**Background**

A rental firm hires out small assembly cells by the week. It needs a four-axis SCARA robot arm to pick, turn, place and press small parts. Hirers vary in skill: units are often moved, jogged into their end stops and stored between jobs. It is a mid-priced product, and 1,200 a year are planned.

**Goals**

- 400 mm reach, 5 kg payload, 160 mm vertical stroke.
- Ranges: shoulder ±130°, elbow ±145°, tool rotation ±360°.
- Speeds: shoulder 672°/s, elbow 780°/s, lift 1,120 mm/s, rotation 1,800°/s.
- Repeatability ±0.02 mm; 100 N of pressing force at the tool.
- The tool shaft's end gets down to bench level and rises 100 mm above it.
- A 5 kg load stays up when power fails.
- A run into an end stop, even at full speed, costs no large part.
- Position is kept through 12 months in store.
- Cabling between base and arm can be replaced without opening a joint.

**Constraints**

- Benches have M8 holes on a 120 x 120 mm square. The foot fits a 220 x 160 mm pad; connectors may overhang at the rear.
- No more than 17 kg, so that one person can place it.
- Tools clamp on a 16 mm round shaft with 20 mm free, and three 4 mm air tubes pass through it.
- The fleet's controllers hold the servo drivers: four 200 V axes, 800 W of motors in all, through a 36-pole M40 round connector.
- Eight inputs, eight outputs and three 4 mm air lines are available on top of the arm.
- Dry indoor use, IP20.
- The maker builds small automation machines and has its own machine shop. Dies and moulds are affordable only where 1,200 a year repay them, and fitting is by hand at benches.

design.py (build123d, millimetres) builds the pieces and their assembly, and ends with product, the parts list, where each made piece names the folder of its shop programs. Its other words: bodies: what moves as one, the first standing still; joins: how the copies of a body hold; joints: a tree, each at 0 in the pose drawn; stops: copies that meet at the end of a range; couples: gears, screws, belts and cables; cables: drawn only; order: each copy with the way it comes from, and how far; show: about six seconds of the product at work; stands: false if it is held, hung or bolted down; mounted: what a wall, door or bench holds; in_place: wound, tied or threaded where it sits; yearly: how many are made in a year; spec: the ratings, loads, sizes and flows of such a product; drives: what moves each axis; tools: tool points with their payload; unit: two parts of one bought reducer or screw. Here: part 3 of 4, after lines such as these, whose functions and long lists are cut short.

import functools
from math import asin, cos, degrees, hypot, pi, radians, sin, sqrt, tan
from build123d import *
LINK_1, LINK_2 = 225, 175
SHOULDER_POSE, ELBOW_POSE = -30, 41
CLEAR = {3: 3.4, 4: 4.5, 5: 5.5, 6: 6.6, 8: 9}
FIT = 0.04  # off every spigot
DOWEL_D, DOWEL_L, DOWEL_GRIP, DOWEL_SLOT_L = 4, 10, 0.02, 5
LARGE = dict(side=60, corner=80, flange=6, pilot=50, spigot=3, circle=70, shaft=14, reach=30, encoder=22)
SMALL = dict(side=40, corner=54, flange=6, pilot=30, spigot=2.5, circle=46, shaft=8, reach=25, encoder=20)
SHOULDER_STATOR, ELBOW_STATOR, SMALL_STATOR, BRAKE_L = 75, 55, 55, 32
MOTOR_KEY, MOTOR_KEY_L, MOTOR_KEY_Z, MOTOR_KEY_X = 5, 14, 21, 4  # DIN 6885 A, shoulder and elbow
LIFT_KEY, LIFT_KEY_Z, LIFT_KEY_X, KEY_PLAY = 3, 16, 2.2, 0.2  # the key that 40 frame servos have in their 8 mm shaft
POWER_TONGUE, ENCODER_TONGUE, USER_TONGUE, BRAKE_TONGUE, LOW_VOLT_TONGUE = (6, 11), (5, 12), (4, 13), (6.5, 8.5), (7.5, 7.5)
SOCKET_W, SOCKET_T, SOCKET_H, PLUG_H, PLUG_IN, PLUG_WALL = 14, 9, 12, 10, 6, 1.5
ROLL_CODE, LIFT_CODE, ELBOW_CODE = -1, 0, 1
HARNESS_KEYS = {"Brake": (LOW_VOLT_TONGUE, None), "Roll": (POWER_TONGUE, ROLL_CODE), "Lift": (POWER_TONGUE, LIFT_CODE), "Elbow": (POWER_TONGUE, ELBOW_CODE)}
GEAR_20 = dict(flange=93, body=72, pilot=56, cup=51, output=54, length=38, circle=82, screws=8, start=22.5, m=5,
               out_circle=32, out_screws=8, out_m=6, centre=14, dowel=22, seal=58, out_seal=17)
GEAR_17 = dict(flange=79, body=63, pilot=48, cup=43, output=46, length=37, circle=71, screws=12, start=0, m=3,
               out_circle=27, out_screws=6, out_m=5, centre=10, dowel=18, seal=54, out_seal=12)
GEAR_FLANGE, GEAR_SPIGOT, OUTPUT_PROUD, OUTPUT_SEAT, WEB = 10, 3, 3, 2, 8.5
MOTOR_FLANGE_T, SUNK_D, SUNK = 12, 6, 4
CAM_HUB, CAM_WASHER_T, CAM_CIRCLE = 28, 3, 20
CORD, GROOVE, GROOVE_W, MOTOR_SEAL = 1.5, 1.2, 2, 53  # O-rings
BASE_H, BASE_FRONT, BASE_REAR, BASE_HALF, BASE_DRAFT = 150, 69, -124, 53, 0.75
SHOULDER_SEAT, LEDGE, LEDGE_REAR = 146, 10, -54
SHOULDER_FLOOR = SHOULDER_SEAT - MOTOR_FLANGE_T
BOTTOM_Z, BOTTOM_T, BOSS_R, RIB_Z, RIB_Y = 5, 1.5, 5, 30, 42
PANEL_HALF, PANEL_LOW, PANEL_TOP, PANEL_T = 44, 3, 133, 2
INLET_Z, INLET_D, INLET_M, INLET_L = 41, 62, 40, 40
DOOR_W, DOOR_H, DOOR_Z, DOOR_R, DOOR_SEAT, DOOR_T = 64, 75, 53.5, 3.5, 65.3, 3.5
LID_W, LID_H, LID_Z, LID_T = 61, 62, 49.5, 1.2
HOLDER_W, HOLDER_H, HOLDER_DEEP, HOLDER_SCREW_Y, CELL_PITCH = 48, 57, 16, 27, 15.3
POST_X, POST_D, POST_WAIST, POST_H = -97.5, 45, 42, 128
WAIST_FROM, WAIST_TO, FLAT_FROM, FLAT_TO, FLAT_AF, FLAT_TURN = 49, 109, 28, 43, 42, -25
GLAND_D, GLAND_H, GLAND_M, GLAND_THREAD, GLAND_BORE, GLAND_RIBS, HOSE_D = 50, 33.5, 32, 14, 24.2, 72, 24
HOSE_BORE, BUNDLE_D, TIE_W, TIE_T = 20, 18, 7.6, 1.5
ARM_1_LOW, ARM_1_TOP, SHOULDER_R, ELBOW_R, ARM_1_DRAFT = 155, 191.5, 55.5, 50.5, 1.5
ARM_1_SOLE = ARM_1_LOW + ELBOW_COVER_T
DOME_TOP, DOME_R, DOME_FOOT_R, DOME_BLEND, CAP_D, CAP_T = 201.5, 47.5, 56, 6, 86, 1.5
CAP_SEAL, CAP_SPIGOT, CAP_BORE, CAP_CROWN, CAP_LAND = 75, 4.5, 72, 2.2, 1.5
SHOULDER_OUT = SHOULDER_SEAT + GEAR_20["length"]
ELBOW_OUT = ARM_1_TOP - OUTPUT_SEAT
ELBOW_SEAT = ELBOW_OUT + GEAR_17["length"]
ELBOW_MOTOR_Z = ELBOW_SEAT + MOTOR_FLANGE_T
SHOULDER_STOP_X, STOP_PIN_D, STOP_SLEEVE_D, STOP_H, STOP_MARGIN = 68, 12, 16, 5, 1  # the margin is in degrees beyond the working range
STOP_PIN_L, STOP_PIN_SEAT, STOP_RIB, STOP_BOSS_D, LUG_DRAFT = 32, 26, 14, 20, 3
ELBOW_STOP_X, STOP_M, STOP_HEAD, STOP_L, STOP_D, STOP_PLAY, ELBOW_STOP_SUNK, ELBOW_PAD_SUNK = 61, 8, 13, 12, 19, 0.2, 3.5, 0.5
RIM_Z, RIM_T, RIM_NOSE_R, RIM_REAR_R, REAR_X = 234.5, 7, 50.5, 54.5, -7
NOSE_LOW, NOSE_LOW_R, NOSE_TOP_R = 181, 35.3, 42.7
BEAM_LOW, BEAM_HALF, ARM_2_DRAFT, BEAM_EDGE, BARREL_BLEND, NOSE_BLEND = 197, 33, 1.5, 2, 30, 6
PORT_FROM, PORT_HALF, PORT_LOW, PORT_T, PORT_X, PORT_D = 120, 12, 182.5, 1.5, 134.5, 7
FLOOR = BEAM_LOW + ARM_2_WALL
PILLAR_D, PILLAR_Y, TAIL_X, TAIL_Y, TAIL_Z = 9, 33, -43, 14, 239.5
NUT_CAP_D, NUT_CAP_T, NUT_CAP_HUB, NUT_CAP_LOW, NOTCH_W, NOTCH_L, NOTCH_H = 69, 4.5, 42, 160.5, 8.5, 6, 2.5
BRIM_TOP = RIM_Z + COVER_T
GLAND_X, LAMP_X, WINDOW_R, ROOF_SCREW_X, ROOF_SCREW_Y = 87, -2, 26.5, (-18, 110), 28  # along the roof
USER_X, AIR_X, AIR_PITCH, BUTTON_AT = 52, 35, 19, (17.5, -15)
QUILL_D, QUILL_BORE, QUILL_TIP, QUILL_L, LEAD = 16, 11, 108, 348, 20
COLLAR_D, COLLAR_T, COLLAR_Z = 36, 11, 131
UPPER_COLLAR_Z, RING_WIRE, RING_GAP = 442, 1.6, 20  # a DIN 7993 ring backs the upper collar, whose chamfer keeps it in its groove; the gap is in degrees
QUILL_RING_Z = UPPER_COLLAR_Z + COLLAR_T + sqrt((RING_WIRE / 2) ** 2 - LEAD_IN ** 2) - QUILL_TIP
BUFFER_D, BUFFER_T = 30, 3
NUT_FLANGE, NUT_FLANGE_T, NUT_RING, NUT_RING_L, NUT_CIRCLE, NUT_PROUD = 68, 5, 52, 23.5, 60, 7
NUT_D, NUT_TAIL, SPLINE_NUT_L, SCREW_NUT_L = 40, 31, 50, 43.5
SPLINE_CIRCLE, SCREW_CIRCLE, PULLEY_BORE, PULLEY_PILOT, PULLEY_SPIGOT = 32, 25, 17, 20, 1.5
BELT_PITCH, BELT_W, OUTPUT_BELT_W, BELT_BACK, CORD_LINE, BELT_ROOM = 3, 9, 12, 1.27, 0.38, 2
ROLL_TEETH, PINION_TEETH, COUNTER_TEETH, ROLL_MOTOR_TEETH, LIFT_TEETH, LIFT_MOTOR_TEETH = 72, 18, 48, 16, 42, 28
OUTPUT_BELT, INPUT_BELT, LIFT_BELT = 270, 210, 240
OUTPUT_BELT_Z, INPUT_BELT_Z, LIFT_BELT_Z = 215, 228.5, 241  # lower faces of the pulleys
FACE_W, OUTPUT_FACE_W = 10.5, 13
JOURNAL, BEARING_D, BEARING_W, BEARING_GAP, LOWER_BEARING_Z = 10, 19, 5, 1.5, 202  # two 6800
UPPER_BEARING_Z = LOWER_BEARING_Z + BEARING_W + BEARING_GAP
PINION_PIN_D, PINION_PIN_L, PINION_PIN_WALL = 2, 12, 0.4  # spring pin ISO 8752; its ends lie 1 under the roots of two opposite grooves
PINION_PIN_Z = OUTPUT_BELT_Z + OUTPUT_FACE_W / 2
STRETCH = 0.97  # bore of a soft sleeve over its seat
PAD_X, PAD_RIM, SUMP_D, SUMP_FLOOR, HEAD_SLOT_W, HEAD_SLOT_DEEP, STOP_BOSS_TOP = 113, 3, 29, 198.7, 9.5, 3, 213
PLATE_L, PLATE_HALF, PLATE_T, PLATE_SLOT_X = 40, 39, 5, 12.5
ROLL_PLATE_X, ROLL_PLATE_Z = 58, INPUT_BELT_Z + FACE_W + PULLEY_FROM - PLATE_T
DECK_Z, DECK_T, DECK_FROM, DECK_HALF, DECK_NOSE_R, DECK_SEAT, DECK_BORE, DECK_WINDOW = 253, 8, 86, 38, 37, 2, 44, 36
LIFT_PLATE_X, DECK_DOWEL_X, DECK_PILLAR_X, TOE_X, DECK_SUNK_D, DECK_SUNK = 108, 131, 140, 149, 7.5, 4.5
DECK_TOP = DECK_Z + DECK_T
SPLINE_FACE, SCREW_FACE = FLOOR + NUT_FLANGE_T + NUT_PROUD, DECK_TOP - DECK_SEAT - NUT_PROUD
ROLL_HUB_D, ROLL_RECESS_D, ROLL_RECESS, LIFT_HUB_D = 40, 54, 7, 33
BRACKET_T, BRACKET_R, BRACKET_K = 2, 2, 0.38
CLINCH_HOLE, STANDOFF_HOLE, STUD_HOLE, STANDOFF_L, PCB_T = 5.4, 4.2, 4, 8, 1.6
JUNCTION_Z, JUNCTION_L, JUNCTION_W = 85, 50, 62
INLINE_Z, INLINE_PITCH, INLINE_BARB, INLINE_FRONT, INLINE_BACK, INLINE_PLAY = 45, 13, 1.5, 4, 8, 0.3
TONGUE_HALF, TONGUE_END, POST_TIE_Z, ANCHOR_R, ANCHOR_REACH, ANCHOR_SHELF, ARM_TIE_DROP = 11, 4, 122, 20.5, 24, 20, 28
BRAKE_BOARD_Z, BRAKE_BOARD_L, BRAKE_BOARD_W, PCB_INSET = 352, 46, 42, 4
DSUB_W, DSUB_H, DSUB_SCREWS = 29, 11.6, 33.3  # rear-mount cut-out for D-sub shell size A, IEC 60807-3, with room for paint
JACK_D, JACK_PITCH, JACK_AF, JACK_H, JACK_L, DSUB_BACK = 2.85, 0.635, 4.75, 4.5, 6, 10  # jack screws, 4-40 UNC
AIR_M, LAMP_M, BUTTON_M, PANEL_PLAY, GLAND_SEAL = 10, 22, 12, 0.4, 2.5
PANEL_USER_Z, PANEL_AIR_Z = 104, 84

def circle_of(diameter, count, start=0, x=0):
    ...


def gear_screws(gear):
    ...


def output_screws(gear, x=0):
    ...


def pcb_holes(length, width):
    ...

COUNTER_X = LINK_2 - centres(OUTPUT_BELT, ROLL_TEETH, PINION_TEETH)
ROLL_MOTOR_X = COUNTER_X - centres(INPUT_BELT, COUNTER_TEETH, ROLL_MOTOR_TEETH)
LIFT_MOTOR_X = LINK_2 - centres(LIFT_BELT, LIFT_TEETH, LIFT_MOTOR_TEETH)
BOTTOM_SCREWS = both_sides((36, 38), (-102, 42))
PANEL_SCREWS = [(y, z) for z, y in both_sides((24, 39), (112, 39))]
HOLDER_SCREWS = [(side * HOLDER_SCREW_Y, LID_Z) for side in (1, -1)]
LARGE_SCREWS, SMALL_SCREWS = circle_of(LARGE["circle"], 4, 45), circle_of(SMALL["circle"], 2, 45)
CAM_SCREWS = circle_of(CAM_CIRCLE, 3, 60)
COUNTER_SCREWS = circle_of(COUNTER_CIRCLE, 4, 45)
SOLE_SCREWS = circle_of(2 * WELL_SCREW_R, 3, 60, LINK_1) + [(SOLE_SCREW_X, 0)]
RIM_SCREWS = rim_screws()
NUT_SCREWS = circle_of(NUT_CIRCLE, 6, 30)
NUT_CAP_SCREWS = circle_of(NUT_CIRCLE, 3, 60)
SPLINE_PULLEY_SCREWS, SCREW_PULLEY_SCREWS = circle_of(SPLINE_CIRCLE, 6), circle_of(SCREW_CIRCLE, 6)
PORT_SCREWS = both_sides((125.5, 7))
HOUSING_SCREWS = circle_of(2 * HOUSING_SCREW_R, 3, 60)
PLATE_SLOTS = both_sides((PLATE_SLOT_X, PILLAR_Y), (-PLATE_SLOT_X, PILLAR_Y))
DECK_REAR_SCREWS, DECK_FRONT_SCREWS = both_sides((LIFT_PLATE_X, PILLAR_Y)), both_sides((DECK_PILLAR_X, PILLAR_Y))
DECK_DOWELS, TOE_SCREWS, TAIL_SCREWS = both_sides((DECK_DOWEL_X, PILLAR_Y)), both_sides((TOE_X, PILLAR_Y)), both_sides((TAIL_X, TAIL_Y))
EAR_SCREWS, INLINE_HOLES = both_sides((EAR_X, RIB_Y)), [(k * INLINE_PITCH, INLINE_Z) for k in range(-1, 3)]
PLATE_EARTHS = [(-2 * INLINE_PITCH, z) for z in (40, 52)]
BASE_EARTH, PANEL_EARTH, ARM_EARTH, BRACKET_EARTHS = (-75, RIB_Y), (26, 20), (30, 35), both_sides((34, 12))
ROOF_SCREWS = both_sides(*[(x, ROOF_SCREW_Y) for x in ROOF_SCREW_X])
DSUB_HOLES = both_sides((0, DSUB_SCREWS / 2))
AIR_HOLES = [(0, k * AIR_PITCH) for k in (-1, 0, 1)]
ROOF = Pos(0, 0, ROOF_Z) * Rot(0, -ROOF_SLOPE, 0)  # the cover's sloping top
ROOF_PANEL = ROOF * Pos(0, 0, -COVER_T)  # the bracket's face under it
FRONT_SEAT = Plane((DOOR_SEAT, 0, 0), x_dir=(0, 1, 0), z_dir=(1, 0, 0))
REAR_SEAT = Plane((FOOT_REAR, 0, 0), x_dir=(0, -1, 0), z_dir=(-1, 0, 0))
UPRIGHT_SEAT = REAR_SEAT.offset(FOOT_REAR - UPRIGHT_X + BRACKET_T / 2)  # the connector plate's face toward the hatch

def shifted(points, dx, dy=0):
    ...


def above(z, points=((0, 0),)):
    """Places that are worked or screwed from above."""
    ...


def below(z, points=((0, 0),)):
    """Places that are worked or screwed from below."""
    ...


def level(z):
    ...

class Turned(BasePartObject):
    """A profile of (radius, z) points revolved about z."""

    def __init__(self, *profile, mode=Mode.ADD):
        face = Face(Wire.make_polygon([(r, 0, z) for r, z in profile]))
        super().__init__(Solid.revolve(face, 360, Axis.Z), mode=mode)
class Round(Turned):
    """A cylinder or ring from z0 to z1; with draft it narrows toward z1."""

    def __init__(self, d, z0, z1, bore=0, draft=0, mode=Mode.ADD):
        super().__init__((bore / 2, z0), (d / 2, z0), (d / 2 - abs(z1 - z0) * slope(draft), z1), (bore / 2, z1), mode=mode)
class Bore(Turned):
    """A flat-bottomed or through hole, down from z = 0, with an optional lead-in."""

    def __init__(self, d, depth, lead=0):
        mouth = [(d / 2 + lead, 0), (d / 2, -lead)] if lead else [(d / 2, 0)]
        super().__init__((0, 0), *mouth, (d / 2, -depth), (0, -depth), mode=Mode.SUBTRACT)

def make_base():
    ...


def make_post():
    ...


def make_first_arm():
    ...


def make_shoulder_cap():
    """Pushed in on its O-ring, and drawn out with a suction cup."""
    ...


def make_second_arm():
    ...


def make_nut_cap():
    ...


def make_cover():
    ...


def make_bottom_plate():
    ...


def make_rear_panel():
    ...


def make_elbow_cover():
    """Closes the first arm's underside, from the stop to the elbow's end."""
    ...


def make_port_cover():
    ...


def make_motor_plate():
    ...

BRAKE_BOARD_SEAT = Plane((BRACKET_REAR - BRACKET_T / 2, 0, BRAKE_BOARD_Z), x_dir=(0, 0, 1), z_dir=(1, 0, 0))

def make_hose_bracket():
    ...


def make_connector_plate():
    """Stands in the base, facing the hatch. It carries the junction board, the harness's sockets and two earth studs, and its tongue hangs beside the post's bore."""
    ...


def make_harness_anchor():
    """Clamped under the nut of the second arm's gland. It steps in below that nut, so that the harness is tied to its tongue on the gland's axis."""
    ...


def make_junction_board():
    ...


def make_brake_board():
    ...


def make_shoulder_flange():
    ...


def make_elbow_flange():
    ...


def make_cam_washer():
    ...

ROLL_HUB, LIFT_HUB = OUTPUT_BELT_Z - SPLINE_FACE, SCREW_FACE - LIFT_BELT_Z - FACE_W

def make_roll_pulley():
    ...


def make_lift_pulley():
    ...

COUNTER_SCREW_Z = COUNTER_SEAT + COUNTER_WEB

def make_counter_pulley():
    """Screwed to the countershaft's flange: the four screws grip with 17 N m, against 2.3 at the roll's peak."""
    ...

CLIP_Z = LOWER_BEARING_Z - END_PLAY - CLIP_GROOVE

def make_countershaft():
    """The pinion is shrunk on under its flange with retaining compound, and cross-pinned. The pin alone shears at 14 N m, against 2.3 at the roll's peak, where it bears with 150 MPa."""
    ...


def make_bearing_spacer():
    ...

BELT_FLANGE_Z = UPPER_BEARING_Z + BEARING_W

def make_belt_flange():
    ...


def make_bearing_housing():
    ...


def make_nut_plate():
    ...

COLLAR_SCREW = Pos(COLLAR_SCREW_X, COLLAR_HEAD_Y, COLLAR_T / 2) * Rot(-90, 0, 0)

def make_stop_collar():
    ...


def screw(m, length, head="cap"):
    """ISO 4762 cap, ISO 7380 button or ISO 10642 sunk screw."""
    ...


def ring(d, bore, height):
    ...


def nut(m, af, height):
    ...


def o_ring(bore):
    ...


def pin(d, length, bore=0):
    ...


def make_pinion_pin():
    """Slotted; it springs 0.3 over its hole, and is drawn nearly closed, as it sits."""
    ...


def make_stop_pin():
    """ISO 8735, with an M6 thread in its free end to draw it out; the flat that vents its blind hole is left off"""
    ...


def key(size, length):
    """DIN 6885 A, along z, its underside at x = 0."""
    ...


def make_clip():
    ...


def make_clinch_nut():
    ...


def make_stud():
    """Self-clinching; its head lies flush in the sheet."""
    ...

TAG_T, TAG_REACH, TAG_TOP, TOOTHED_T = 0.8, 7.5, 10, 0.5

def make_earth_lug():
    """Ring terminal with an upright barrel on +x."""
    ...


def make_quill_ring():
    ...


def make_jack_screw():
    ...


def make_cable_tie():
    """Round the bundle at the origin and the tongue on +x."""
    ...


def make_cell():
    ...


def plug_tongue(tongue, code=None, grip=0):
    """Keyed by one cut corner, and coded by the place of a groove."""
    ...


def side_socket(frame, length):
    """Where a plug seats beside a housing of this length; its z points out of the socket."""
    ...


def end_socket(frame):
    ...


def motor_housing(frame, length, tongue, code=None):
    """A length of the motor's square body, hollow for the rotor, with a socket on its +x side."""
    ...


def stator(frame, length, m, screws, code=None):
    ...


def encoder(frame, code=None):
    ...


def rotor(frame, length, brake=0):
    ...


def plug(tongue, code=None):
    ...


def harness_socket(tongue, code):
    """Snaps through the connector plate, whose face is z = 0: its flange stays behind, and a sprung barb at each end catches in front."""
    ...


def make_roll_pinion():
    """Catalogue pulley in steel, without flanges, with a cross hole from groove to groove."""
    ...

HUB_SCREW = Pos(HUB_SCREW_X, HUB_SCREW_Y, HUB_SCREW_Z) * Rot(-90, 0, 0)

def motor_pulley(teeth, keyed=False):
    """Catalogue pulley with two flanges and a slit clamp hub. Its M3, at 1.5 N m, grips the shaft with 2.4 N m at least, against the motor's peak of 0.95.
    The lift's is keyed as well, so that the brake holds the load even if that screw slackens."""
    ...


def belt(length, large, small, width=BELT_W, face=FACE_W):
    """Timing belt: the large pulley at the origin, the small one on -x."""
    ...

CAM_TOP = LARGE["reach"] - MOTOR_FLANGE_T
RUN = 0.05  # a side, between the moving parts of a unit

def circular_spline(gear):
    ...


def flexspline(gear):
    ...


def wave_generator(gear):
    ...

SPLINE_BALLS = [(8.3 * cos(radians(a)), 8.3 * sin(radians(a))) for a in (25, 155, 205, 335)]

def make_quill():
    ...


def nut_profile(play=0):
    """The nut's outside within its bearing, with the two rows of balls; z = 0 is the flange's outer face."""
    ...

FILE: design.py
def make_nut_bearing():
    with BuildPart() as part:
        Round(NUT_FLANGE - FIT, 0, NUT_FLANGE_T)
        Round(NUT_RING - FIT, NUT_FLANGE_T, NUT_RING_L)
        Turned((0, -NUT_PROUD), *nut_profile(RUN), (0, NUT_RING_L), mode=Mode.SUBTRACT)
        with Locations(*above(NUT_FLANGE_T, NUT_SCREWS)):
            Bore(CLEAR[4], NUT_FLANGE_T)
    return part.part


def rotary_nut(length, m, screws, splined):
    bore, end = QUILL_D / 2 + RUN, length - NUT_PROUD
    with BuildPart() as part:
        Turned((bore, -NUT_PROUD), *nut_profile(), (NUT_TAIL / 2, NUT_RING_L), (NUT_TAIL / 2, end), (bore, end))
        with Locations(*below(-NUT_PROUD)):
            Bore(PULLEY_PILOT, PULLEY_SPIGOT + 0.5)
        with Locations(*below(-NUT_PROUD, screws)):
            Bore(m, 11)
        if splined:
            with Locations(*SPLINE_BALLS):
                Round(2.4 - RUN, 0, end - 3)
    return part.part


# ---------------------------------------------------------------- bought: fittings and electrics

def fitting(d, height, m, bore, mouth):
    """Gland or round connector: thread below z = 0, a body with six flats, a ribbed cap nut."""
    r, cap, body, band = d / 2, 0.47 * d, 0.27 * height, 0.78 * height
    with BuildPart() as part:
        Turned((bore / 2, -GLAND_THREAD), (m / 2, -GLAND_THREAD), (m / 2, 0), (r - 0.5, 0), (r, 0.5), (r, body - 1.5), (r - 1.5, body), (cap - 3, body),
               (cap - 3, body + 1.5), (cap, body + 1.5), (cap, height - 1.5), (cap - 1.5, height), (mouth / 2, height), (mouth / 2, body), (bore / 2, body))
        for outside, low, high in ((r, body / 2, body), (cap, band, height)):
            with BuildSketch(level(low)):
                Circle(r + 1)
                RegularPolygon(0.94 * outside, 6, major_radius=False, rotation=10, mode=Mode.SUBTRACT)
            extrude(amount=high - low, mode=Mode.SUBTRACT)
        with BuildSketch(level(body + 3)):
            with PolarLocations(cap + 0.4, GLAND_RIBS, 2.5):
                Rectangle(1, 1, rotation=45)
        extrude(amount=height, mode=Mode.SUBTRACT)
    return part.part


def make_inlet():
    with BuildPart() as part:
        add(fitting(INLET_D / 0.97, INLET_L, INLET_M, 32, 44))
        Round(46, INLET_L - 24, INLET_L - 8)  # contact insert, with its crimp chamber
        Round(34, 4 - GLAND_THREAD, 0)
        with Locations(*above(INLET_L - 8, circle_of(32, 18) + circle_of(21, 12) + circle_of(10, 6))):
            Bore(2.5, 6)
    return part.part


def make_lamp():
    with BuildPart() as part:
        with BuildSketch(Plane.XZ) as section:
            with BuildLine():
                Polyline((10.5, 12.5), (13.5, 6), (14, 0), (LAMP_M / 2, 0), (LAMP_M / 2, -12), (9, -12), (9, -26), (0, -26), (0, 15))
                TangentArc((0, 15), (10.5, 12.5), tangent=(1, 0))
            make_face()
        revolve(axis=Axis.Z)
    return part.part


def make_button():
    with BuildPart() as part:
        Turned((0, -19), (4.5, -19), (4.5, -12), (BUTTON_M / 2, -12), (BUTTON_M / 2, 0), (7, 0), (7, 1.5), (6, 2.5), (4.5, 2.5), (4.5, 4), (4, 4.5), (0, 4.5))
    return part.part


def make_air_union():
    with BuildPart() as part:
        Turned((2.05, -16), (4, -16), (4, -13), (AIR_M / 2, -13), (AIR_M / 2, 0), (6, 0), (6, 3.5), (4, 3.5), (4, 5.5), (2.05, 5.5), (2.05, -4), (1.25, -4), (1.25, -6), (2.05, -6))
    return part.part


def make_user_socket():
    """Its flange lies behind the panel, at z = 0."""
    with BuildPart() as part:
        with BuildSketch():
            RectangleRounded(12.5, 39.2, 1)
        extrude(amount=-4)
        with BuildSketch() as shell:
            Trapezoid(25.4, 7.9, 80, rotation=-90)
            fillet(shell.vertices(), 2.4)
        extrude(amount=6)
        with BuildSketch():  # header for the harness's plug
            RectangleRounded(DSUB_H - 1, DSUB_W - 2, 2)
        extrude(amount=-DSUB_BACK)
        extrude(*[place * plug_tongue(USER_TONGUE) for place in below(-DSUB_BACK)], -PLUG_IN, mode=Mode.SUBTRACT)
        with Locations(*above(0, DSUB_HOLES)):
            Bore(JACK_D, 4)
        with Locations(*above(6, [(2 * row, 2.3 * (k - 4 + row % 2 / 2)) for row in (-1, 0, 1) for k in range(9 - (row == 1))])):
            Bore(1, 4)
    return part.part


CELL_AXIS, LATCH_W, LATCH_H = -6, 14, 7


def lid_barbs(play=0):
    """The latch's barb and the lid's heel, which reach under the holder's bezel."""
    with BuildPart() as barbs:
        with BuildSketch(level(DOOR_T - LID_T)):
            with Locations((0, LID_Z + LID_H / 2 + LATCH_H + 0.9), (0, LID_Z - LID_H / 2 + 0.5)):
                Rectangle(LATCH_W + 2 * play, 2.2 + 2 * play)
        extrude(amount=LID_T / 2 + play / 2)
    return barbs.part


def make_battery_holder():
    low, high, front = LID_Z - 25.15, LID_Z + 25.15, DOOR_T - LID_T
    with BuildPart() as part:
        with BuildSketch():
            with Locations((0, DOOR_Z)):
                RectangleRounded(DOOR_W, DOOR_H, DOOR_R - 0.2)
        extrude(amount=DOOR_T)
        with BuildSketch():
            with Locations((0, LID_Z)):
                RectangleRounded(HOLDER_W, HOLDER_H, DOOR_R)
        extrude(amount=-HOLDER_DEEP)
        with BuildSketch(level(front)):
            with Locations((0, LID_Z)):
                RectangleRounded(LID_W + 0.4, LID_H + 0.4, 1)
            with Locations((0, LID_Z + LID_H / 2)):
                Rectangle(LATCH_W + 1, 2 * LATCH_H + 3)
        extrude(amount=LID_T, mode=Mode.SUBTRACT)
        add(lid_barbs(0.1), mode=Mode.SUBTRACT)
        with BuildSketch(Plane.XZ.offset(1 - low)):
            with Locations(*[(k * CELL_PITCH, CELL_AXIS + 5) for k in (-1, 0, 1)]):
                SlotCenterToCenter(10, 14.7, rotation=90)
        extrude(amount=low - high - 2, mode=Mode.SUBTRACT)
        with Locations(*[(k * CELL_PITCH, y, CELL_AXIS) for k in (-1, 0, 1) for y in (low - 0.5, high + 0.5)]):
            Cylinder(2, 1, rotation=(90, 0, 0))  # spring contacts
        with Locations(*above(front, HOLDER_SCREWS)):
            Turned((0, 0), (3.36, 0), (1.7, -1.66), (1.7, -DOOR_T), (0, -DOOR_T), mode=Mode.SUBTRACT)
    return part.part


def make_battery_lid():
    with BuildPart() as part:
        with BuildSketch(level(DOOR_T - LID_T)):
            with Locations((0, LID_Z)):
                RectangleRounded(LID_W, LID_H, 1)
            with Locations((0, LID_Z + LID_H / 2)):
                Rectangle(LATCH_W, 2 * LATCH_H)
        extrude(amount=LID_T)
        add(lid_barbs())
        with Locations((0, LID_Z + LID_H / 2 + 2, DOOR_T)):  # finger grip
            Box(LATCH_W - 3, 2.5, LID_T, mode=Mode.SUBTRACT)
    return part.part


# ---------------------------------------------------------------- places

BASE = Rot(0, 0, 180)
ARM_1 = BASE * Rot(0, 0, SHOULDER_POSE)
ARM_2 = ARM_1 * Pos(LINK_1, 0, 0) * Rot(0, 0, ELBOW_POSE)
QUILL = ARM_2 * Pos(LINK_2, 0, 0)
COUNTER = ARM_2 * Pos(COUNTER_X, 0, 0)
OVER = Rot(180, 0, 0)

SHOULDER_GEAR = BASE * Pos(0, 0, SHOULDER_SEAT)
SHOULDER_OUTPUT = ARM_1 * Pos(0, 0, SHOULDER_SEAT)
SHOULDER_MOTOR = BASE * Pos(0, 0, SHOULDER_FLOOR) * Rot(0, 0, 180)
ELBOW_GEAR = ARM_2 * Pos(0, 0, ELBOW_SEAT) * OVER
ELBOW_OUTPUT = ARM_1 * Pos(LINK_1, 0, ELBOW_SEAT) * OVER
ELBOW_MOTOR = ARM_2 * Pos(0, 0, ELBOW_MOTOR_Z) * OVER * Rot(0, 0, 90)
SHOULDER_CAM, ELBOW_CAM = (motor * Pos(0, 0, MOTOR_FLANGE_T) for motor in (SHOULDER_MOTOR, ELBOW_MOTOR))

ROLL_PLATE, LIFT_PLATE = ARM_2 * Pos(ROLL_MOTOR_X, 0, ROLL_PLATE_Z), ARM_2 * Pos(LIFT_MOTOR_X, 0, DECK_TOP)
ROLL_MOTOR, LIFT_MOTOR = (plate * Pos(0, 0, PLATE_T) * OVER * Rot(0, 0, 90) for plate in (ROLL_PLATE, LIFT_PLATE))
LIFT_BRAKE = LIFT_MOTOR * Pos(0, 0, -SMALL_STATOR) * Rot(0, 0, 180)
SHOULDER_ENCODER, ELBOW_ENCODER = SHOULDER_MOTOR * Pos(0, 0, -SHOULDER_STATOR), ELBOW_MOTOR * Pos(0, 0, -ELBOW_STATOR) * Rot(0, 0, -90)
ROLL_ENCODER, LIFT_ENCODER = ROLL_MOTOR * Pos(0, 0, -SMALL_STATOR) * Rot(0, 0, -90), LIFT_BRAKE * Pos(0, 0, -BRAKE_L) * Rot(0, 0, 90)
POWER_PLUGS = [SHOULDER_MOTOR * side_socket(LARGE, SHOULDER_STATOR), ELBOW_MOTOR * side_socket(LARGE, ELBOW_STATOR),
               LIFT_MOTOR * side_socket(SMALL, SMALL_STATOR), ROLL_MOTOR * side_socket(SMALL, SMALL_STATOR)]
ENCODER_PLUGS = [SHOULDER_ENCODER * end_socket(LARGE), ELBOW_ENCODER * end_socket(LARGE), LIFT_ENCODER * end_socket(SMALL), ROLL_ENCODER * end_socket(SMALL)]
BRAKE_PLUG = LIFT_BRAKE * side_socket(SMALL, BRAKE_L)
SPLINE_NUT, SCREW_NUT = QUILL * Pos(0, 0, FLOOR + NUT_FLANGE_T) * OVER, QUILL * Pos(0, 0, DECK_TOP - DECK_SEAT)
ROLL_PULLEY, LIFT_PULLEY = QUILL * Pos(0, 0, SPLINE_FACE), QUILL * Pos(0, 0, SCREW_FACE) * OVER
COLLARS = [QUILL * Pos(0, 0, z) for z in (COLLAR_Z, UPPER_COLLAR_Z)]
SHOULDER_STOP, ELBOW_STOP = ARM_1 * Pos(SHOULDER_STOP_X, 0, ARM_1_SOLE) * OVER, ARM_2 * Pos(ELBOW_STOP_X, 0, BEAM_LOW) * OVER
DOWEL_SEATS = ([out * Pos(gear["dowel"], 0, gear["length"]) for out, gear in ((SHOULDER_OUTPUT, GEAR_20), (ELBOW_OUTPUT, GEAR_17))]
               + [ARM_2 * place for place in above(DECK_Z, DECK_DOWELS)])

DOOR = BASE * FRONT_SEAT.location
PANEL = BASE * REAR_SEAT.location
TOP = ARM_2 * ROOF_PANEL
POST = BASE * Pos(POST_X, 0, BASE_H)
POST_GLAND, ARM_GLAND = POST * Pos(0, 0, POST_H), TOP * Pos(GLAND_X, 0, GLAND_SEAL)
INLET = PANEL * Pos(0, INLET_Z, PANEL_T)
USER_SOCKETS = [PANEL * Pos(0, PANEL_USER_Z, 0) * Rot(0, 0, 90), TOP * Pos(USER_X, 0, -BRACKET_T)]
AIR_UNIONS = [PANEL * Pos(y, PANEL_AIR_Z, PANEL_T) for _, y in AIR_HOLES] + [TOP * Pos(AIR_X, y, 0) for _, y in AIR_HOLES]
USER_PLUGS = [socket * Pos(0, 0, -DSUB_BACK) * OVER for socket in USER_SOCKETS]
UPRIGHT = BASE * UPRIGHT_SEAT.location
HARNESS_SOCKETS = {name: UPRIGHT * place for name, place in zip(HARNESS_KEYS, above(0, INLINE_HOLES))}
HARNESS_PLUGS = {name: socket * Pos(0, 0, INLINE_FRONT) for name, socket in HARNESS_SOCKETS.items()}
ANCHOR = TOP * Pos(GLAND_X, 0, -BRACKET_T)
POST_TIE, ARM_TIE = BASE * Pos(POST_X, 0, POST_TIE_Z), ANCHOR * Pos(0, 0, -ARM_TIE_DROP)
JUNCTION = UPRIGHT * Pos(0, JUNCTION_Z, STANDOFF_L - BRACKET_T) * Rot(0, 0, 90)
BRAKE_BOARD = ARM_2 * BRAKE_BOARD_SEAT.location * Pos(0, 0, STANDOFF_L)
PCB_SEATS = [board * place for board, size in ((JUNCTION, (JUNCTION_L, JUNCTION_W)), (BRAKE_BOARD, (BRAKE_BOARD_L, BRAKE_BOARD_W))) for place in above(0, pcb_holes(*size))]
HOUSING_SEATS = [ARM_2 * place for place in below(BEAM_LOW + HEAD_SLOT_DEEP, shifted(HOUSING_SCREWS, PAD_X))]
SLOT_SEATS = [ARM_2 * place for place in above(ROLL_PLATE_Z + PLATE_T, shifted(PLATE_SLOTS, ROLL_PLATE_X)) + above(DECK_TOP + PLATE_T, shifted(PLATE_SLOTS, LIFT_PLATE_X))]
EARTH_STUDS = [PANEL * Pos(*PANEL_EARTH, 0) * OVER * Rot(0, 0, -90),
               *[ARM_2 * BRAKE_BOARD_SEAT.location * Pos(x, y, BRACKET_T) * Rot(0, 0, 90 * y / abs(y)) for x, y in BRACKET_EARTHS],
               *[UPRIGHT * place * Rot(0, 0, 180) for place in above(0, PLATE_EARTHS)]]
EARTH_SCREWS = [BASE * Pos(*BASE_EARTH, RIB_Z) * OVER * Rot(0, 0, 90), ARM_2 * Pos(*ARM_EARTH, RIM_Z) * Rot(0, 0, 150)]
EARTH_LUGS = [seat * Pos(0, 0, TOOTHED_T) for seat in EARTH_STUDS + EARTH_SCREWS]
WASHER_T, LOCK_NUT_H = 0.8, 6


def copies(frame, places, part):
    return [frame * place * part for place in places]


if __name__ == "__main__":
    gland, collar, nut_bearing, cam_washer = fitting(GLAND_D, GLAND_H, GLAND_M, HOSE_BORE + 2, GLAND_BORE), make_stop_collar(), make_nut_bearing(), make_cam_washer()
    motor_plate, dowel, union, socket, cell, clinch = make_motor_plate(), pin(DOWEL_D, DOWEL_L), make_air_union(), make_user_socket(), make_cell(), make_clinch_nut()
    motor_key = key(MOTOR_KEY, MOTOR_KEY_L)
    stud, lug, jack_screw, tie = make_stud(), make_earth_lug(), make_jack_screw(), make_cable_tie()
    power_plug, encoder_plug, user_plug = plug(POWER_TONGUE), plug(ENCODER_TONGUE), plug(USER_TONGUE)
    assembly = Compound(children=[
        BASE * make_base(),  # Base-1
        BASE * Pos(0, 0, BOTTOM_Z - BOTTOM_T) * make_bottom_plate(),  # Bottom plate-1
        *copies(BASE, below(BOTTOM_Z - BOTTOM_T, BOTTOM_SCREWS), screw(4, 8, "button")),  # Bottom screw
        JUNCTION * make_junction_board(),  # Junction board-1
        BRAKE_BOARD * make_brake_board(),  # Brake board-1
        BASE * make_connector_plate(),  # Connector plate-1
        *copies(BASE, below(RIB_Z - BRACKET_T, EAR_SCREWS), screw(4, 8)),  # Connector plate screw
        HARNESS_SOCKETS["Brake"] * harness_socket(*HARNESS_KEYS["Brake"]),  # Brake harness socket-1
        HARNESS_PLUGS["Brake"] * plug(*HARNESS_KEYS["Brake"]),  # Brake harness plug-1
        HARNESS_SOCKETS["Roll"] * harness_socket(*HARNESS_KEYS["Roll"]),  # Roll harness socket-1
        HARNESS_PLUGS["Roll"] * plug(*HARNESS_KEYS["Roll"]),  # Roll harness plug-1
        HARNESS_SOCKETS["Lift"] * harness_socket(*HARNESS_KEYS["Lift"]),  # Lift harness socket-1
        HARNESS_PLUGS["Lift"] * plug(*HARNESS_KEYS["Lift"]),  # Lift harness plug-1
        HARNESS_SOCKETS["Elbow"] * harness_socket(*HARNESS_KEYS["Elbow"]),  # Elbow harness socket-1
        HARNESS_PLUGS["Elbow"] * plug(*HARNESS_KEYS["Elbow"]),  # Elbow harness plug-1
        *[place * user_plug for place in USER_PLUGS],  # User plug
        *[place * tie for place in (POST_TIE, ARM_TIE)],  # Cable tie
        *[seat * Pos(0, 0, -STANDOFF_L) * ring(STANDOFF_HOLE, 3, STANDOFF_L) for seat in PCB_SEATS],  # Standoff
        *[seat * Pos(0, 0, PCB_T) * screw(3, 6) for seat in PCB_SEATS],  # Board screw
        *[seat * Pos(0, 0, -PANEL_T) * stud for seat in EARTH_STUDS],  # Earth stud
        *[seat * ring(8, 4.3, TOOTHED_T) for seat in EARTH_STUDS + EARTH_SCREWS],  # Toothed washer
        *[place * lug for place in EARTH_LUGS],  # Earth lug
        *[place * Pos(0, 0, TAG_T) * nut(4, 7, 3.2) for place in EARTH_LUGS[:len(EARTH_STUDS)]],  # Earth nut
        *[place * Pos(0, 0, TAG_T) * screw(4, 8) for place in EARTH_LUGS[len(EARTH_STUDS):]],  # Earth screw
        PANEL * make_rear_panel(),  # Rear panel-1
        *copies(PANEL, above(PANEL_T, PANEL_SCREWS), screw(4, 10, "button")),  # Panel screw
        INLET * make_inlet(),  # Robot connector-1
        INLET * Pos(0, 0, -PANEL_T) * OVER * nut(INLET_M, 46, LOCK_NUT_H),  # Connector nut-1
        *[place * socket for place in USER_SOCKETS],  # User socket
        *[place * Pos(x, y, PANEL_T) * jack_screw for place in USER_SOCKETS for x, y in DSUB_HOLES],  # Socket screw
        *[place * union for place in AIR_UNIONS],  # Air union
        *[place * Pos(0, 0, -PANEL_T) * OVER * nut(AIR_M, 16, 5) for place in AIR_UNIONS],  # Union nut
        DOOR * make_battery_holder(),  # Battery holder-1
        DOOR * make_battery_lid(),  # Battery lid-1
        *copies(DOOR, above(DOOR_T - LID_T, HOLDER_SCREWS), screw(3, 8, "sunk")),  # Holder screw
        *[DOOR * Pos(k * CELL_PITCH, LID_Z, CELL_AXIS) * Rot(90 if k else -90, 0, 0) * Pos(0, 0, -25.15) * cell for k in (-1, 0, 1)],  # Cell
        POST * Rot(0, 0, FLAT_TURN) * make_post(),  # Post-1
        *[place * gland for place in (POST_GLAND, ARM_GLAND)],  # Hose gland

        SHOULDER_MOTOR * stator(LARGE, SHOULDER_STATOR, 5, LARGE_SCREWS),  # Shoulder stator-1
        SHOULDER_MOTOR * rotor(LARGE, SHOULDER_STATOR),  # Shoulder rotor-1
        SHOULDER_ENCODER * encoder(LARGE),  # Shoulder encoder-1
        SHOULDER_GEAR * make_shoulder_flange(),  # Shoulder flange-1
        *copies(SHOULDER_MOTOR, below(-LARGE["flange"], LARGE_SCREWS), screw(5, 16)),  # Shoulder motor screw
        SHOULDER_GEAR * circular_spline(GEAR_20),  # Shoulder circular spline-1
        SHOULDER_OUTPUT * flexspline(GEAR_20),  # Shoulder flexspline-1
        SHOULDER_CAM * wave_generator(GEAR_20),  # Shoulder wave generator-1
        SHOULDER_GEAR * Pos(0, 0, GROOVE / 2) * o_ring(GEAR_20["seal"]),  # Shoulder flange seal-1
        SHOULDER_OUTPUT * Pos(0, 0, GEAR_20["length"] - GROOVE / 2) * o_ring(GEAR_20["out_seal"]),  # Shoulder output seal-1
        *copies(SHOULDER_GEAR, above(GEAR_FLANGE, gear_screws(GEAR_20)), screw(5, 30)),  # Shoulder gear screw
        *[motor * Pos(0, 0, GROOVE / 2) * o_ring(MOTOR_SEAL) for motor in (SHOULDER_MOTOR, ELBOW_MOTOR)],  # Motor seal
        *[motor * Pos(MOTOR_KEY_X, 0, MOTOR_KEY_Z) * motor_key for motor in (SHOULDER_MOTOR, ELBOW_MOTOR)],  # Motor key
        *[cam * Pos(0, 0, CAM_TOP) * cam_washer for cam in (SHOULDER_CAM, ELBOW_CAM)],  # Cam washer
        *[cam * Pos(0, 0, CAM_TOP + CAM_WASHER_T) * screw(4, 12) for cam in (SHOULDER_CAM, ELBOW_CAM)],  # Shaft screw
        *[cam * place * screw(3, 10) for cam in (SHOULDER_CAM, ELBOW_CAM) for place in above(CAM_TOP + CAM_WASHER_T, CAM_SCREWS)],  # Cam screw

        ARM_1 * make_first_arm(),  # First arm-1
        *[seat * Pos(0, 0, -DOWEL_L / 2) * dowel for seat in DOWEL_SEATS],  # Dowel
        *copies(ARM_1, above(SHOULDER_OUT + WEB, output_screws(GEAR_20)), screw(6, 16)),  # Shoulder output screw
        ARM_1 * Pos(0, 0, DOME_TOP - CAP_T) * make_shoulder_cap(),  # Shoulder cap-1
        ARM_1 * Pos(0, 0, DOME_TOP - CAP_T - CAP_SPIGOT + CAP_LAND + GROOVE_W / 2) * o_ring(CAP_SEAL),  # Cap seal-1
        *copies(ARM_1, below(ELBOW_OUT - WEB, output_screws(GEAR_17, LINK_1)), screw(5, 16)),  # Elbow output screw
        ARM_1 * Pos(0, 0, ARM_1_LOW) * make_elbow_cover(),  # Elbow cover-1
        *copies(ARM_1, below(ARM_1_LOW, SOLE_SCREWS), screw(3, 6, "button")),  # Elbow cover screw
        SHOULDER_STOP * Pos(0, 0, -STOP_PIN_SEAT) * make_stop_pin(),  # Stop pin-1
        SHOULDER_STOP * ring(STOP_SLEEVE_D, STOP_PIN_D * STRETCH, STOP_H),  # Stop sleeve-1

        ARM_2 * make_second_arm(),  # Second arm-1
        ELBOW_STOP * Pos(0, 0, -ELBOW_STOP_SUNK) * screw(STOP_M, STOP_L),  # Stop screw-1
        ELBOW_STOP * Pos(0, 0, -ELBOW_PAD_SUNK) * ring(STOP_D, STOP_HEAD * STRETCH, STOP_H),  # Stop pad-1
        ELBOW_MOTOR * stator(LARGE, ELBOW_STATOR, 4, LARGE_SCREWS, ELBOW_CODE),  # Elbow stator-1
        ELBOW_MOTOR * rotor(LARGE, ELBOW_STATOR),  # Elbow rotor-1
        ELBOW_ENCODER * encoder(LARGE, ELBOW_CODE),  # Elbow encoder-1
        ELBOW_GEAR * make_elbow_flange(),  # Elbow flange-1
        *copies(ELBOW_MOTOR, below(-LARGE["flange"], LARGE_SCREWS), screw(4, 12)),  # Elbow motor screw
        ELBOW_GEAR * circular_spline(GEAR_17),  # Elbow circular spline-1
        ELBOW_OUTPUT * flexspline(GEAR_17),  # Elbow flexspline-1
        ELBOW_CAM * wave_generator(GEAR_17),  # Elbow wave generator-1
        ELBOW_GEAR * Pos(0, 0, GROOVE / 2) * o_ring(GEAR_17["seal"]),  # Elbow flange seal-1
        ELBOW_OUTPUT * Pos(0, 0, GEAR_17["length"] - GROOVE / 2) * o_ring(GEAR_17["out_seal"]),  # Elbow output seal-1
        *copies(ELBOW_GEAR, below(SUNK - MOTOR_FLANGE_T, gear_screws(GEAR_17)), screw(3, 25)),  # Elbow gear screw

        SPLINE_NUT * nut_bearing,  # Spline nut bearing-1
        SPLINE_NUT * rotary_nut(SPLINE_NUT_L, 5, SPLINE_PULLEY_SCREWS, True),  # Spline nut-1
        *copies(QUILL, above(FLOOR + NUT_FLANGE_T, NUT_SCREWS), screw(4, 12)),  # Spline flange screw
        ROLL_PULLEY * make_roll_pulley(),  # Roll pulley-1
        *copies(ROLL_PULLEY, above(ROLL_HUB + OUTPUT_FACE_W - ROLL_RECESS, SPLINE_PULLEY_SCREWS), screw(5, 16)),  # Roll pulley screw
        QUILL * Pos(0, 0, OUTPUT_BELT_Z) * belt(OUTPUT_BELT, ROLL_TEETH, PINION_TEETH, OUTPUT_BELT_W, OUTPUT_FACE_W),  # Roll output belt-1
        COUNTER * make_bearing_housing(),  # Bearing housing-1
        *copies(COUNTER, above(LOWER_BEARING_Z) + above(UPPER_BEARING_Z), ring(BEARING_D, 13, BEARING_W)),  # Bearing outer ring
        *copies(COUNTER, above(LOWER_BEARING_Z) + above(UPPER_BEARING_Z), ring(12.9, JOURNAL, BEARING_W)),  # Bearing inner ring
        COUNTER * Pos(0, 0, LOWER_BEARING_Z + BEARING_W) * make_bearing_spacer(),  # Bearing spacer-1
        COUNTER * make_countershaft(),  # Countershaft-1
        COUNTER * Pos(0, 0, OUTPUT_BELT_Z) * make_roll_pinion(),  # Roll pinion-1
        COUNTER * Pos(-PINION_PIN_L / 2, 0, PINION_PIN_Z) * Rot(0, 90, 0) * make_pinion_pin(),  # Pinion pin-1
        COUNTER * Pos(0, 0, BELT_FLANGE_Z) * make_belt_flange(),  # Belt flange-1
        COUNTER * Pos(0, 0, CLIP_Z) * make_clip(),  # Shaft clip-1
        COUNTER * Pos(0, 0, INPUT_BELT_Z) * make_counter_pulley(),  # Counter pulley-1
        *copies(COUNTER, above(INPUT_BELT_Z + COUNTER_SCREW_Z, COUNTER_SCREWS), screw(3, 6)),  # Pulley screw
        COUNTER * Pos(0, 0, INPUT_BELT_Z) * belt(INPUT_BELT, COUNTER_TEETH, ROLL_MOTOR_TEETH),  # Roll input belt-1
        *[seat * ring(9, 4.3, WASHER_T) for seat in HOUSING_SEATS + SLOT_SEATS],  # Slot washer
        *[seat * Pos(0, 0, WASHER_T) * screw(4, 10, "button") for seat in HOUSING_SEATS],  # Housing screw
        *[seat * Pos(0, 0, WASHER_T) * screw(4, 12) for seat in SLOT_SEATS],  # Slot screw
        *[place * motor_plate for place in (ROLL_PLATE, LIFT_PLATE)],  # Motor plate
        *[motor * place * screw(4, 10) for motor in (ROLL_MOTOR, LIFT_MOTOR) for place in below(-SMALL["flange"], SMALL_SCREWS)],  # Small motor screw
        *[motor * HUB_SCREW * screw(3, 10) for motor in (ROLL_MOTOR, LIFT_MOTOR)],  # Hub screw
        ROLL_MOTOR * stator(SMALL, SMALL_STATOR, 4, SMALL_SCREWS, ROLL_CODE),  # Roll stator-1
        ROLL_MOTOR * rotor(SMALL, SMALL_STATOR),  # Roll rotor-1
        ROLL_ENCODER * encoder(SMALL, ROLL_CODE),  # Roll encoder-1
        ROLL_MOTOR * motor_pulley(ROLL_MOTOR_TEETH),  # Roll motor pulley-1

        ARM_2 * Pos(0, 0, DECK_Z) * make_nut_plate(),  # Nut plate-1
        *copies(ARM_2, above(DECK_TOP - DECK_SUNK, DECK_REAR_SCREWS + DECK_FRONT_SCREWS), screw(4, 10)),  # Nut plate screw
        SCREW_NUT * nut_bearing,  # Screw nut bearing-1
        SCREW_NUT * rotary_nut(SCREW_NUT_L, 4, SCREW_PULLEY_SCREWS, False),  # Screw nut-1
        QUILL * Pos(0, 0, QUILL_TIP) * make_quill(),  # Quill-1
        *copies(SCREW_NUT, above(NUT_FLANGE_T, NUT_SCREWS), screw(4, 10)),  # Screw flange screw
        LIFT_PULLEY * make_lift_pulley(),  # Lift pulley-1
        *copies(LIFT_PULLEY, above(LIFT_HUB + FACE_W, SCREW_PULLEY_SCREWS), screw(4, 20)),  # Lift pulley screw
        QUILL * Pos(0, 0, LIFT_BELT_Z) * belt(LIFT_BELT, LIFT_TEETH, LIFT_MOTOR_TEETH),  # Lift belt-1
        LIFT_MOTOR * stator(SMALL, SMALL_STATOR, 4, SMALL_SCREWS, LIFT_CODE),  # Lift stator-1
        LIFT_MOTOR * rotor(SMALL, SMALL_STATOR, BRAKE_L),  # Lift rotor-1
        LIFT_BRAKE * motor_housing(SMALL, BRAKE_L, BRAKE_TONGUE),  # Lift brake-1
        LIFT_ENCODER * encoder(SMALL, LIFT_CODE),  # Lift encoder-1
        LIFT_MOTOR * motor_pulley(LIFT_MOTOR_TEETH, keyed=True),  # Lift motor pulley-1
        LIFT_MOTOR * Pos(LIFT_KEY_X, 0, LIFT_KEY_Z) * key(LIFT_KEY, MOTOR_KEY_L),  # Lift key-1
        *[place * collar for place in COLLARS],  # Stop collar
        *[place * COLLAR_SCREW * screw(4, 16) for place in COLLARS],  # Collar screw
        COLLARS[1] * Pos(0, 0, -BUFFER_T) * ring(BUFFER_D, QUILL_D * STRETCH, BUFFER_T),  # Quill buffer-1
        QUILL * Pos(0, 0, QUILL_TIP + QUILL_RING_Z) * make_quill_ring(),  # Quill ring-1
        QUILL * Pos(0, 0, NOSE_LOW) * make_nut_cap(),  # Nut cap-1
        *copies(QUILL, below(NOSE_LOW - NUT_CAP_T + NOTCH_H, NUT_CAP_SCREWS), screw(4, 8, "button")),  # Nut cap screw
        ARM_2 * Pos(0, 0, PORT_LOW - PORT_T) * make_port_cover(),  # Port cover-1
        *copies(ARM_2, below(PORT_LOW - PORT_T, PORT_SCREWS), screw(3, 6)),  # Port screw

        ARM_2 * make_hose_bracket(),  # Hose bracket-1
        *copies(ARM_2, above(TAIL_Z + BRACKET_T, TAIL_SCREWS), screw(4, 8)),  # Heel screw
        *copies(ARM_2, above(DECK_TOP + BRACKET_T, TOE_SCREWS), screw(4, 8)),  # Toe screw
        *copies(TOP, below(-BRACKET_T, ROOF_SCREWS), clinch),  # Clinch nut
        TOP * Pos(GLAND_X, 0, 0) * ring(GLAND_D - 1, GLAND_M + 0.2, GLAND_SEAL),  # Gland washer-1
        ANCHOR * make_harness_anchor(),  # Harness anchor-1
        ANCHOR * Pos(0, 0, -BRACKET_T) * OVER * nut(GLAND_M, 36, LOCK_NUT_H),  # Gland nut-1
        TOP * Pos(LAMP_X, 0, 0) * make_lamp(),  # Lamp-1
        TOP * Pos(LAMP_X, 0, -BRACKET_T) * OVER * nut(LAMP_M, 26, 5),  # Lamp nut-1
        TOP * Pos(*BUTTON_AT, 0) * make_button(),  # Brake button-1
        TOP * Pos(*BUTTON_AT, -BRACKET_T) * OVER * nut(BUTTON_M, 14, 3),  # Button nut-1
        POWER_PLUGS[0] * power_plug,  # Power plug-1
        POWER_PLUGS[1] * plug(POWER_TONGUE, ELBOW_CODE),  # Elbow power plug-1
        POWER_PLUGS[2] * plug(POWER_TONGUE, LIFT_CODE),  # Lift power plug-1
        POWER_PLUGS[3] * plug(POWER_TONGUE, ROLL_CODE),  # Roll power plug-1
        ENCODER_PLUGS[0] * encoder_plug,  # Encoder plug-1
        ENCODER_PLUGS[1] * plug(ENCODER_TONGUE, ELBOW_CODE),  # Elbow encoder plug-1
        ENCODER_PLUGS[2] * plug(ENCODER_TONGUE, LIFT_CODE),  # Lift encoder plug-1
        ENCODER_PLUGS[3] * plug(ENCODER_TONGUE, ROLL_CODE),  # Roll encoder plug-1
        BRAKE_PLUG * plug(BRAKE_TONGUE),  # Brake plug-1
        ARM_2 * make_cover(),  # Cover-1
        *copies(ARM_2, above(BRIM_TOP, RIM_SCREWS), screw(3, 8)),  # Rim screw
        *copies(ARM_2 * ROOF, above(0, ROOF_SCREWS), screw(4, 8, "button")),  # Roof screw
    ])


# ---------------------------------------------------------------- cables

def spot(frame, x=0, y=0, z=0):
    return [round(v, 3) for v in (frame * Pos(x, y, z)).position]


def heading(frame, x=0, y=0, z=1):
    return [round(v, 4) for v in ((frame * Pos(x, y, z)).position - frame.position).normalized()]


def via(body, frame, point, way):
    return [body, spot(frame, *point), heading(frame, *way)]


# The hose arches in the upright plane through both glands: (body, run from the post, height, climb in degrees).
HOSE_ARCH = [("base", 15, 406, 73), ("first arm", 61, 487, 52), ("first arm", 139, 560, 31), ("first arm", 248, 590, 0), ("second arm", 331, 561, -44), ("second arm", 369, 502, -68)]
HOSE_PLANE = Plane(spot(POST, z=-BASE_H), x_dir=[*(Vector(spot(ARM_GLAND, z=GLAND_H)) - POST.position)][:2] + [0], z_dir=(0, 0, 1)).location


def through_hose(ahead=0, aside=0):
    """The way from the post's gland to the arm's, so far off the hose's centre line."""
    arch = [via(body, HOSE_PLANE, (run + ahead * sin(radians(climb)), aside, z - ahead * cos(radians(climb))), (cos(radians(climb)), 0, sin(radians(climb))))
            for body, run, z, climb in HOSE_ARCH]
    return [via("base", HOSE_PLANE, (ahead, aside, BASE_H + POST_H + GLAND_H), UP), *arch, via("second arm", ARM_GLAND, (-ahead, aside, GLAND_H), DOWN)]


def slack(start, frame, points, end):
    """From one fixed end to another by way of points in a frame; at each, the lead heads from the point before to the next."""
    spots = [start[1], *[spot(frame, *point) for point in points], end[1]]
    ways = [[round(v, 4) for v in (Vector(after) - Vector(before)).normalized()] for before, after in zip(spots, spots[2:])]
    return [start, *[[start[0], at, way] for at, way in zip(spots[1:], ways)], end]


def lead(d, finish, start, points, end):
    """A lead that stays in the base, or in the second arm."""
    return {"d": d, "finish": finish, "through": slack(start, ARM_2 if start[0] == ARM else BASE, points, end)}


def harness(d, finish, lane, start, in_base, in_arm, end):
    """A lead from the base up the post, through the hose and down into the second arm, in its lane of the bundle; it is tied at both ends of that way."""
    ahead, aside = lane
    return {"d": d, "finish": finish, "through": [
        *slack(start, BASE, in_base, via("base", HOSE_PLANE, (ahead, aside, POST_TIE_Z - TIE_W / 2), UP)), *through_hose(ahead, aside),
        via(ARM, ARM_GLAND, (-ahead, aside, -GLAND_THREAD), DOWN), via(ARM, ARM_TIE, (-ahead, aside, TIE_W / 2), DOWN),
        *slack(via(ARM, ARM_TIE, (-ahead, aside, -TIE_W / 2), DOWN), ARM_2, in_arm, end)]}


def out_of(body, plug):
    return via(body, plug, (0, 0, PLUG_H), UP)


def into_socket(name):
    return via("base", HARNESS_SOCKETS[name], (0, 0, -BRACKET_T - INLINE_BACK), UP)


def into(body, plug):
    return via(body, plug, (0, 0, PLUG_H), DOWN)


def from_inlet(x, y):
    return via("base", INLET, (x, y, -GLAND_THREAD + 4), DOWN)


def on_board(body, board, x, y, way):
    return via(body, board, (x, y, PCB_T + 8), way)


def from_junction(k):
    x, y = JUNCTION_PLUGS["harness"]
    return on_board("base", JUNCTION, x, y + k * ENCODER_PITCH, UP)


def on_lug(body, n, way):
    return via(body, EARTH_LUGS[n], (TAG_REACH, 0, TAG_TOP), way)


UP, DOWN, FORWARD, BACK = (0, 0, 1), (0, 0, -1), (1, 0, 0), (-1, 0, 0)
OUTER_LANES, INNER_LANES = circle_of(13.4, 9), circle_of(4.8, 3)
JUNCTION_PLUGS = {"controller": (-14, 0), "battery": (19, -13), "shoulder": (1, 21), "harness": (1, -2)}
ENCODER_PITCH = 8  # of the three leads in the harness's one plug

BRAKE_BOARD_PLUGS = {"controller": (-12, 0), "brake": (0, -12), "button": (12, 6), "lamp": (12, -6)}
POWER, SIGNAL, AIR, EARTH = "#d9772b plastic", "dark grey plastic", "#3a7bd5 plastic", "#7fb52a plastic"
# Leads in the hose have twisted ETFE cores, and fill 47% of its bore: four of 1.45 in a PUR jacket for a motor, three pairs of 0.8 in a braided screen and
# a PUR jacket for an encoder, four of 1.0 for the brake board, eighteen of 0.85 for the user, and 2.5 mm2 for the earth.
# Motor and encoder leads lie on opposite sides of the bundle, with the air tubes between them.
MOTOR_D, ENCODER_D, BRAKE_D, USER_D, EARTH_D, TUBE_D = 4.2, 4.2, 2.5, 4.5, 2.8, 4
ARM = "second arm"

# Whatever runs from the rear panel to the base has a loop that lets the panel out by 60 mm.
CABLES = [
    {"d": HOSE_D, "finish": "black rubber", "through": [via("base", POST_GLAND, (0, 0, GLAND_H - 15), UP), *through_hose(), via(ARM, ARM_GLAND, (0, 0, GLAND_H - 15), DOWN)]},
    # motor power
    lead(5.5, POWER, from_inlet(0, -10), [(-70, -42, 26), (-39, -41, 9), (-23, -14, 17)], into("base", POWER_PLUGS[0])),
    lead(MOTOR_D, POWER, from_inlet(12, -3), [(-48, 23, 18), (-12, -8, 14)], into_socket("Elbow")),
    lead(MOTOR_D, POWER, from_inlet(6, -4), [(-47, 29, 20), (-10, -1, 15)], into_socket("Lift")),
    lead(MOTOR_D, POWER, from_inlet(0, -3), [(-51, 38, 9), (-20, 40, 43)], into_socket("Roll")),
    harness(MOTOR_D, POWER, OUTER_LANES[7], out_of("base", HARNESS_PLUGS["Elbow"]), [(-89, -28, 55), (-93, -32, 85)], [(52, -19, 351)], into(ARM, POWER_PLUGS[1])),
    harness(MOTOR_D, POWER, OUTER_LANES[5], out_of("base", HARNESS_PLUGS["Lift"]), [(-102, -21, 70), (-101, -6, 101)], [(104, -29, 361)], into(ARM, POWER_PLUGS[2])),
    harness(MOTOR_D, POWER, OUTER_LANES[6], out_of("base", HARNESS_PLUGS["Roll"]), [(-98, -21, 54), (-102, -32, 83)], [(92, -19, 367)], into(ARM, POWER_PLUGS[3])),
    # protective earth
    lead(EARTH_D, EARTH, from_inlet(7, -11), [(-90, -2, 15), (-87, -28, 17)], on_lug("base", 0, DOWN)),
    lead(EARTH_D, EARTH, from_inlet(-8, -10), [(-99, -1, 28), (-85, -29, 21), (-67, -16, 8)], on_lug("base", 5, DOWN)),
    lead(EARTH_D, EARTH, from_inlet(-12, -3), [(-81, -21, 32), (-89, 17, 7)], on_lug("base", 3, DOWN)),
    harness(EARTH_D, EARTH, OUTER_LANES[4], on_lug("base", 4, UP), [(-87, 19, 74)], [(72, 18, 364)], on_lug(ARM, 2, DOWN)),
    lead(EARTH_D, EARTH, on_lug(ARM, 1, UP), [(7, 16, 340)], on_lug(ARM, 6, DOWN)),
    # encoders, by way of the junction board
    lead(5.5, SIGNAL, from_inlet(0, 10), [(-63, 20, 30), (-60, -28, 10), (-105, -28, 40)], on_board("base", JUNCTION, *JUNCTION_PLUGS["controller"], DOWN)),
    lead(ENCODER_D, SIGNAL, on_board("base", JUNCTION, *JUNCTION_PLUGS["shoulder"], UP), [(-88, 22, 21)], into("base", ENCODER_PLUGS[0])),
    harness(ENCODER_D, SIGNAL, OUTER_LANES[1], from_junction(-1), [(-96, -27, 73), (-91, -38, 48), (-77, -18, 37), (-76, 3, 60), (-84, 3, 89)],
            [(80, 6, 374)], into(ARM, ENCODER_PLUGS[1])),
    harness(ENCODER_D, SIGNAL, OUTER_LANES[3], from_junction(1), [(-94, 10, 98)], [(91, 20, 371), (68, 33, 377), (68, 29, 404), (95, 21, 408)], into(ARM, ENCODER_PLUGS[2])),
    harness(ENCODER_D, SIGNAL, OUTER_LANES[2], from_junction(0), [(-105, -1, 69), (-101, 29, 55), (-85, 39, 81)], [(89, 9, 380), (75, 11, 363)], into(ARM, ENCODER_PLUGS[3])),
    *[lead(1.5, finish, via("base", DOOR, (pin - 16, LID_Z - 20, -HOLDER_DEEP), DOWN), [(x, y + pin, z) for x, y, z in [(-39, -27, 25), (-82, -40, 48)]],
           on_board("base", JUNCTION, JUNCTION_PLUGS["battery"][0], JUNCTION_PLUGS["battery"][1] + pin, DOWN)) for pin, finish in ((1, "red plastic"), (-1, "black plastic"))],
    # brake, release button and lamp
    lead(BRAKE_D, SIGNAL, from_inlet(-6, -4), [(-47, 45, 7), (-10, 36, 31)], into_socket("Brake")),
    harness(BRAKE_D, SIGNAL, OUTER_LANES[8], out_of("base", HARNESS_PLUGS["Brake"]), [(-96, 10, 58), (-90, -8, 78), (-86, -11, 95)],
            [(65, -3, 373)], on_board(ARM, BRAKE_BOARD, *BRAKE_BOARD_PLUGS["controller"], DOWN)),
    lead(BRAKE_D, SIGNAL, on_board(ARM, BRAKE_BOARD, *BRAKE_BOARD_PLUGS["brake"], UP), [], into(ARM, BRAKE_PLUG)),
    *[{"d": 1.5, "finish": finish, "through": [on_board(ARM, BRAKE_BOARD, BRAKE_BOARD_PLUGS[plug][0], BRAKE_BOARD_PLUGS[plug][1] + pin, UP), via(ARM, TOP, (x, y - 2 * pin, z), UP)]}
      for plug, (x, y), z in (("button", BUTTON_AT, -19), ("lamp", (LAMP_X, 0), -26)) for pin, finish in ((1.25, "red plastic"), (-1.25, "black plastic"))],
    # user signals and air, from the rear panel to the top of the second arm
    harness(USER_D, SIGNAL, OUTER_LANES[0], out_of("base", USER_PLUGS[0]), [(-74, 31, 86), (-68, 35, 64), (-76, 18, 50), (-84, -8, 62), (-84, -6, 95)],
            [(83, 1, 376), (71, 13, 335), (34, 13, 352)], into(ARM, USER_PLUGS[1])),
    harness(TUBE_D, AIR, INNER_LANES[1], via("base", AIR_UNIONS[0], (0, 0, -8), DOWN), [(-93, 16, 75), (-94, 4, 51), (-106, -12, 46), (-110, -25, 60), (-99, -24, 78), (-89, -6, 94)],
            [(57, 23, 354)], via(ARM, AIR_UNIONS[5], (0, 0, -8), UP)),
    harness(TUBE_D, AIR, INNER_LANES[0], via("base", AIR_UNIONS[1], (0, 0, -8), DOWN), [(-94, 3, 77), (-83, 7, 44), (-76, -23, 33), (-79, -31, 65), (-91, -10, 99)],
            [(80, -5, 368), (53, -6, 374)], via(ARM, AIR_UNIONS[4], (0, 0, -8), UP)),
    harness(TUBE_D, AIR, INNER_LANES[2], via("base", AIR_UNIONS[2], (0, 0, -8), DOWN), [(-99, -19, 89), (-82, -13, 114), (-67, -28, 121), (-67, -44, 106), (-82, -38, 91), (-94, -16, 97)],
            [(88, -10, 371), (62, -21, 369)], via(ARM, AIR_UNIONS[3], (0, 0, -8), UP)),
]
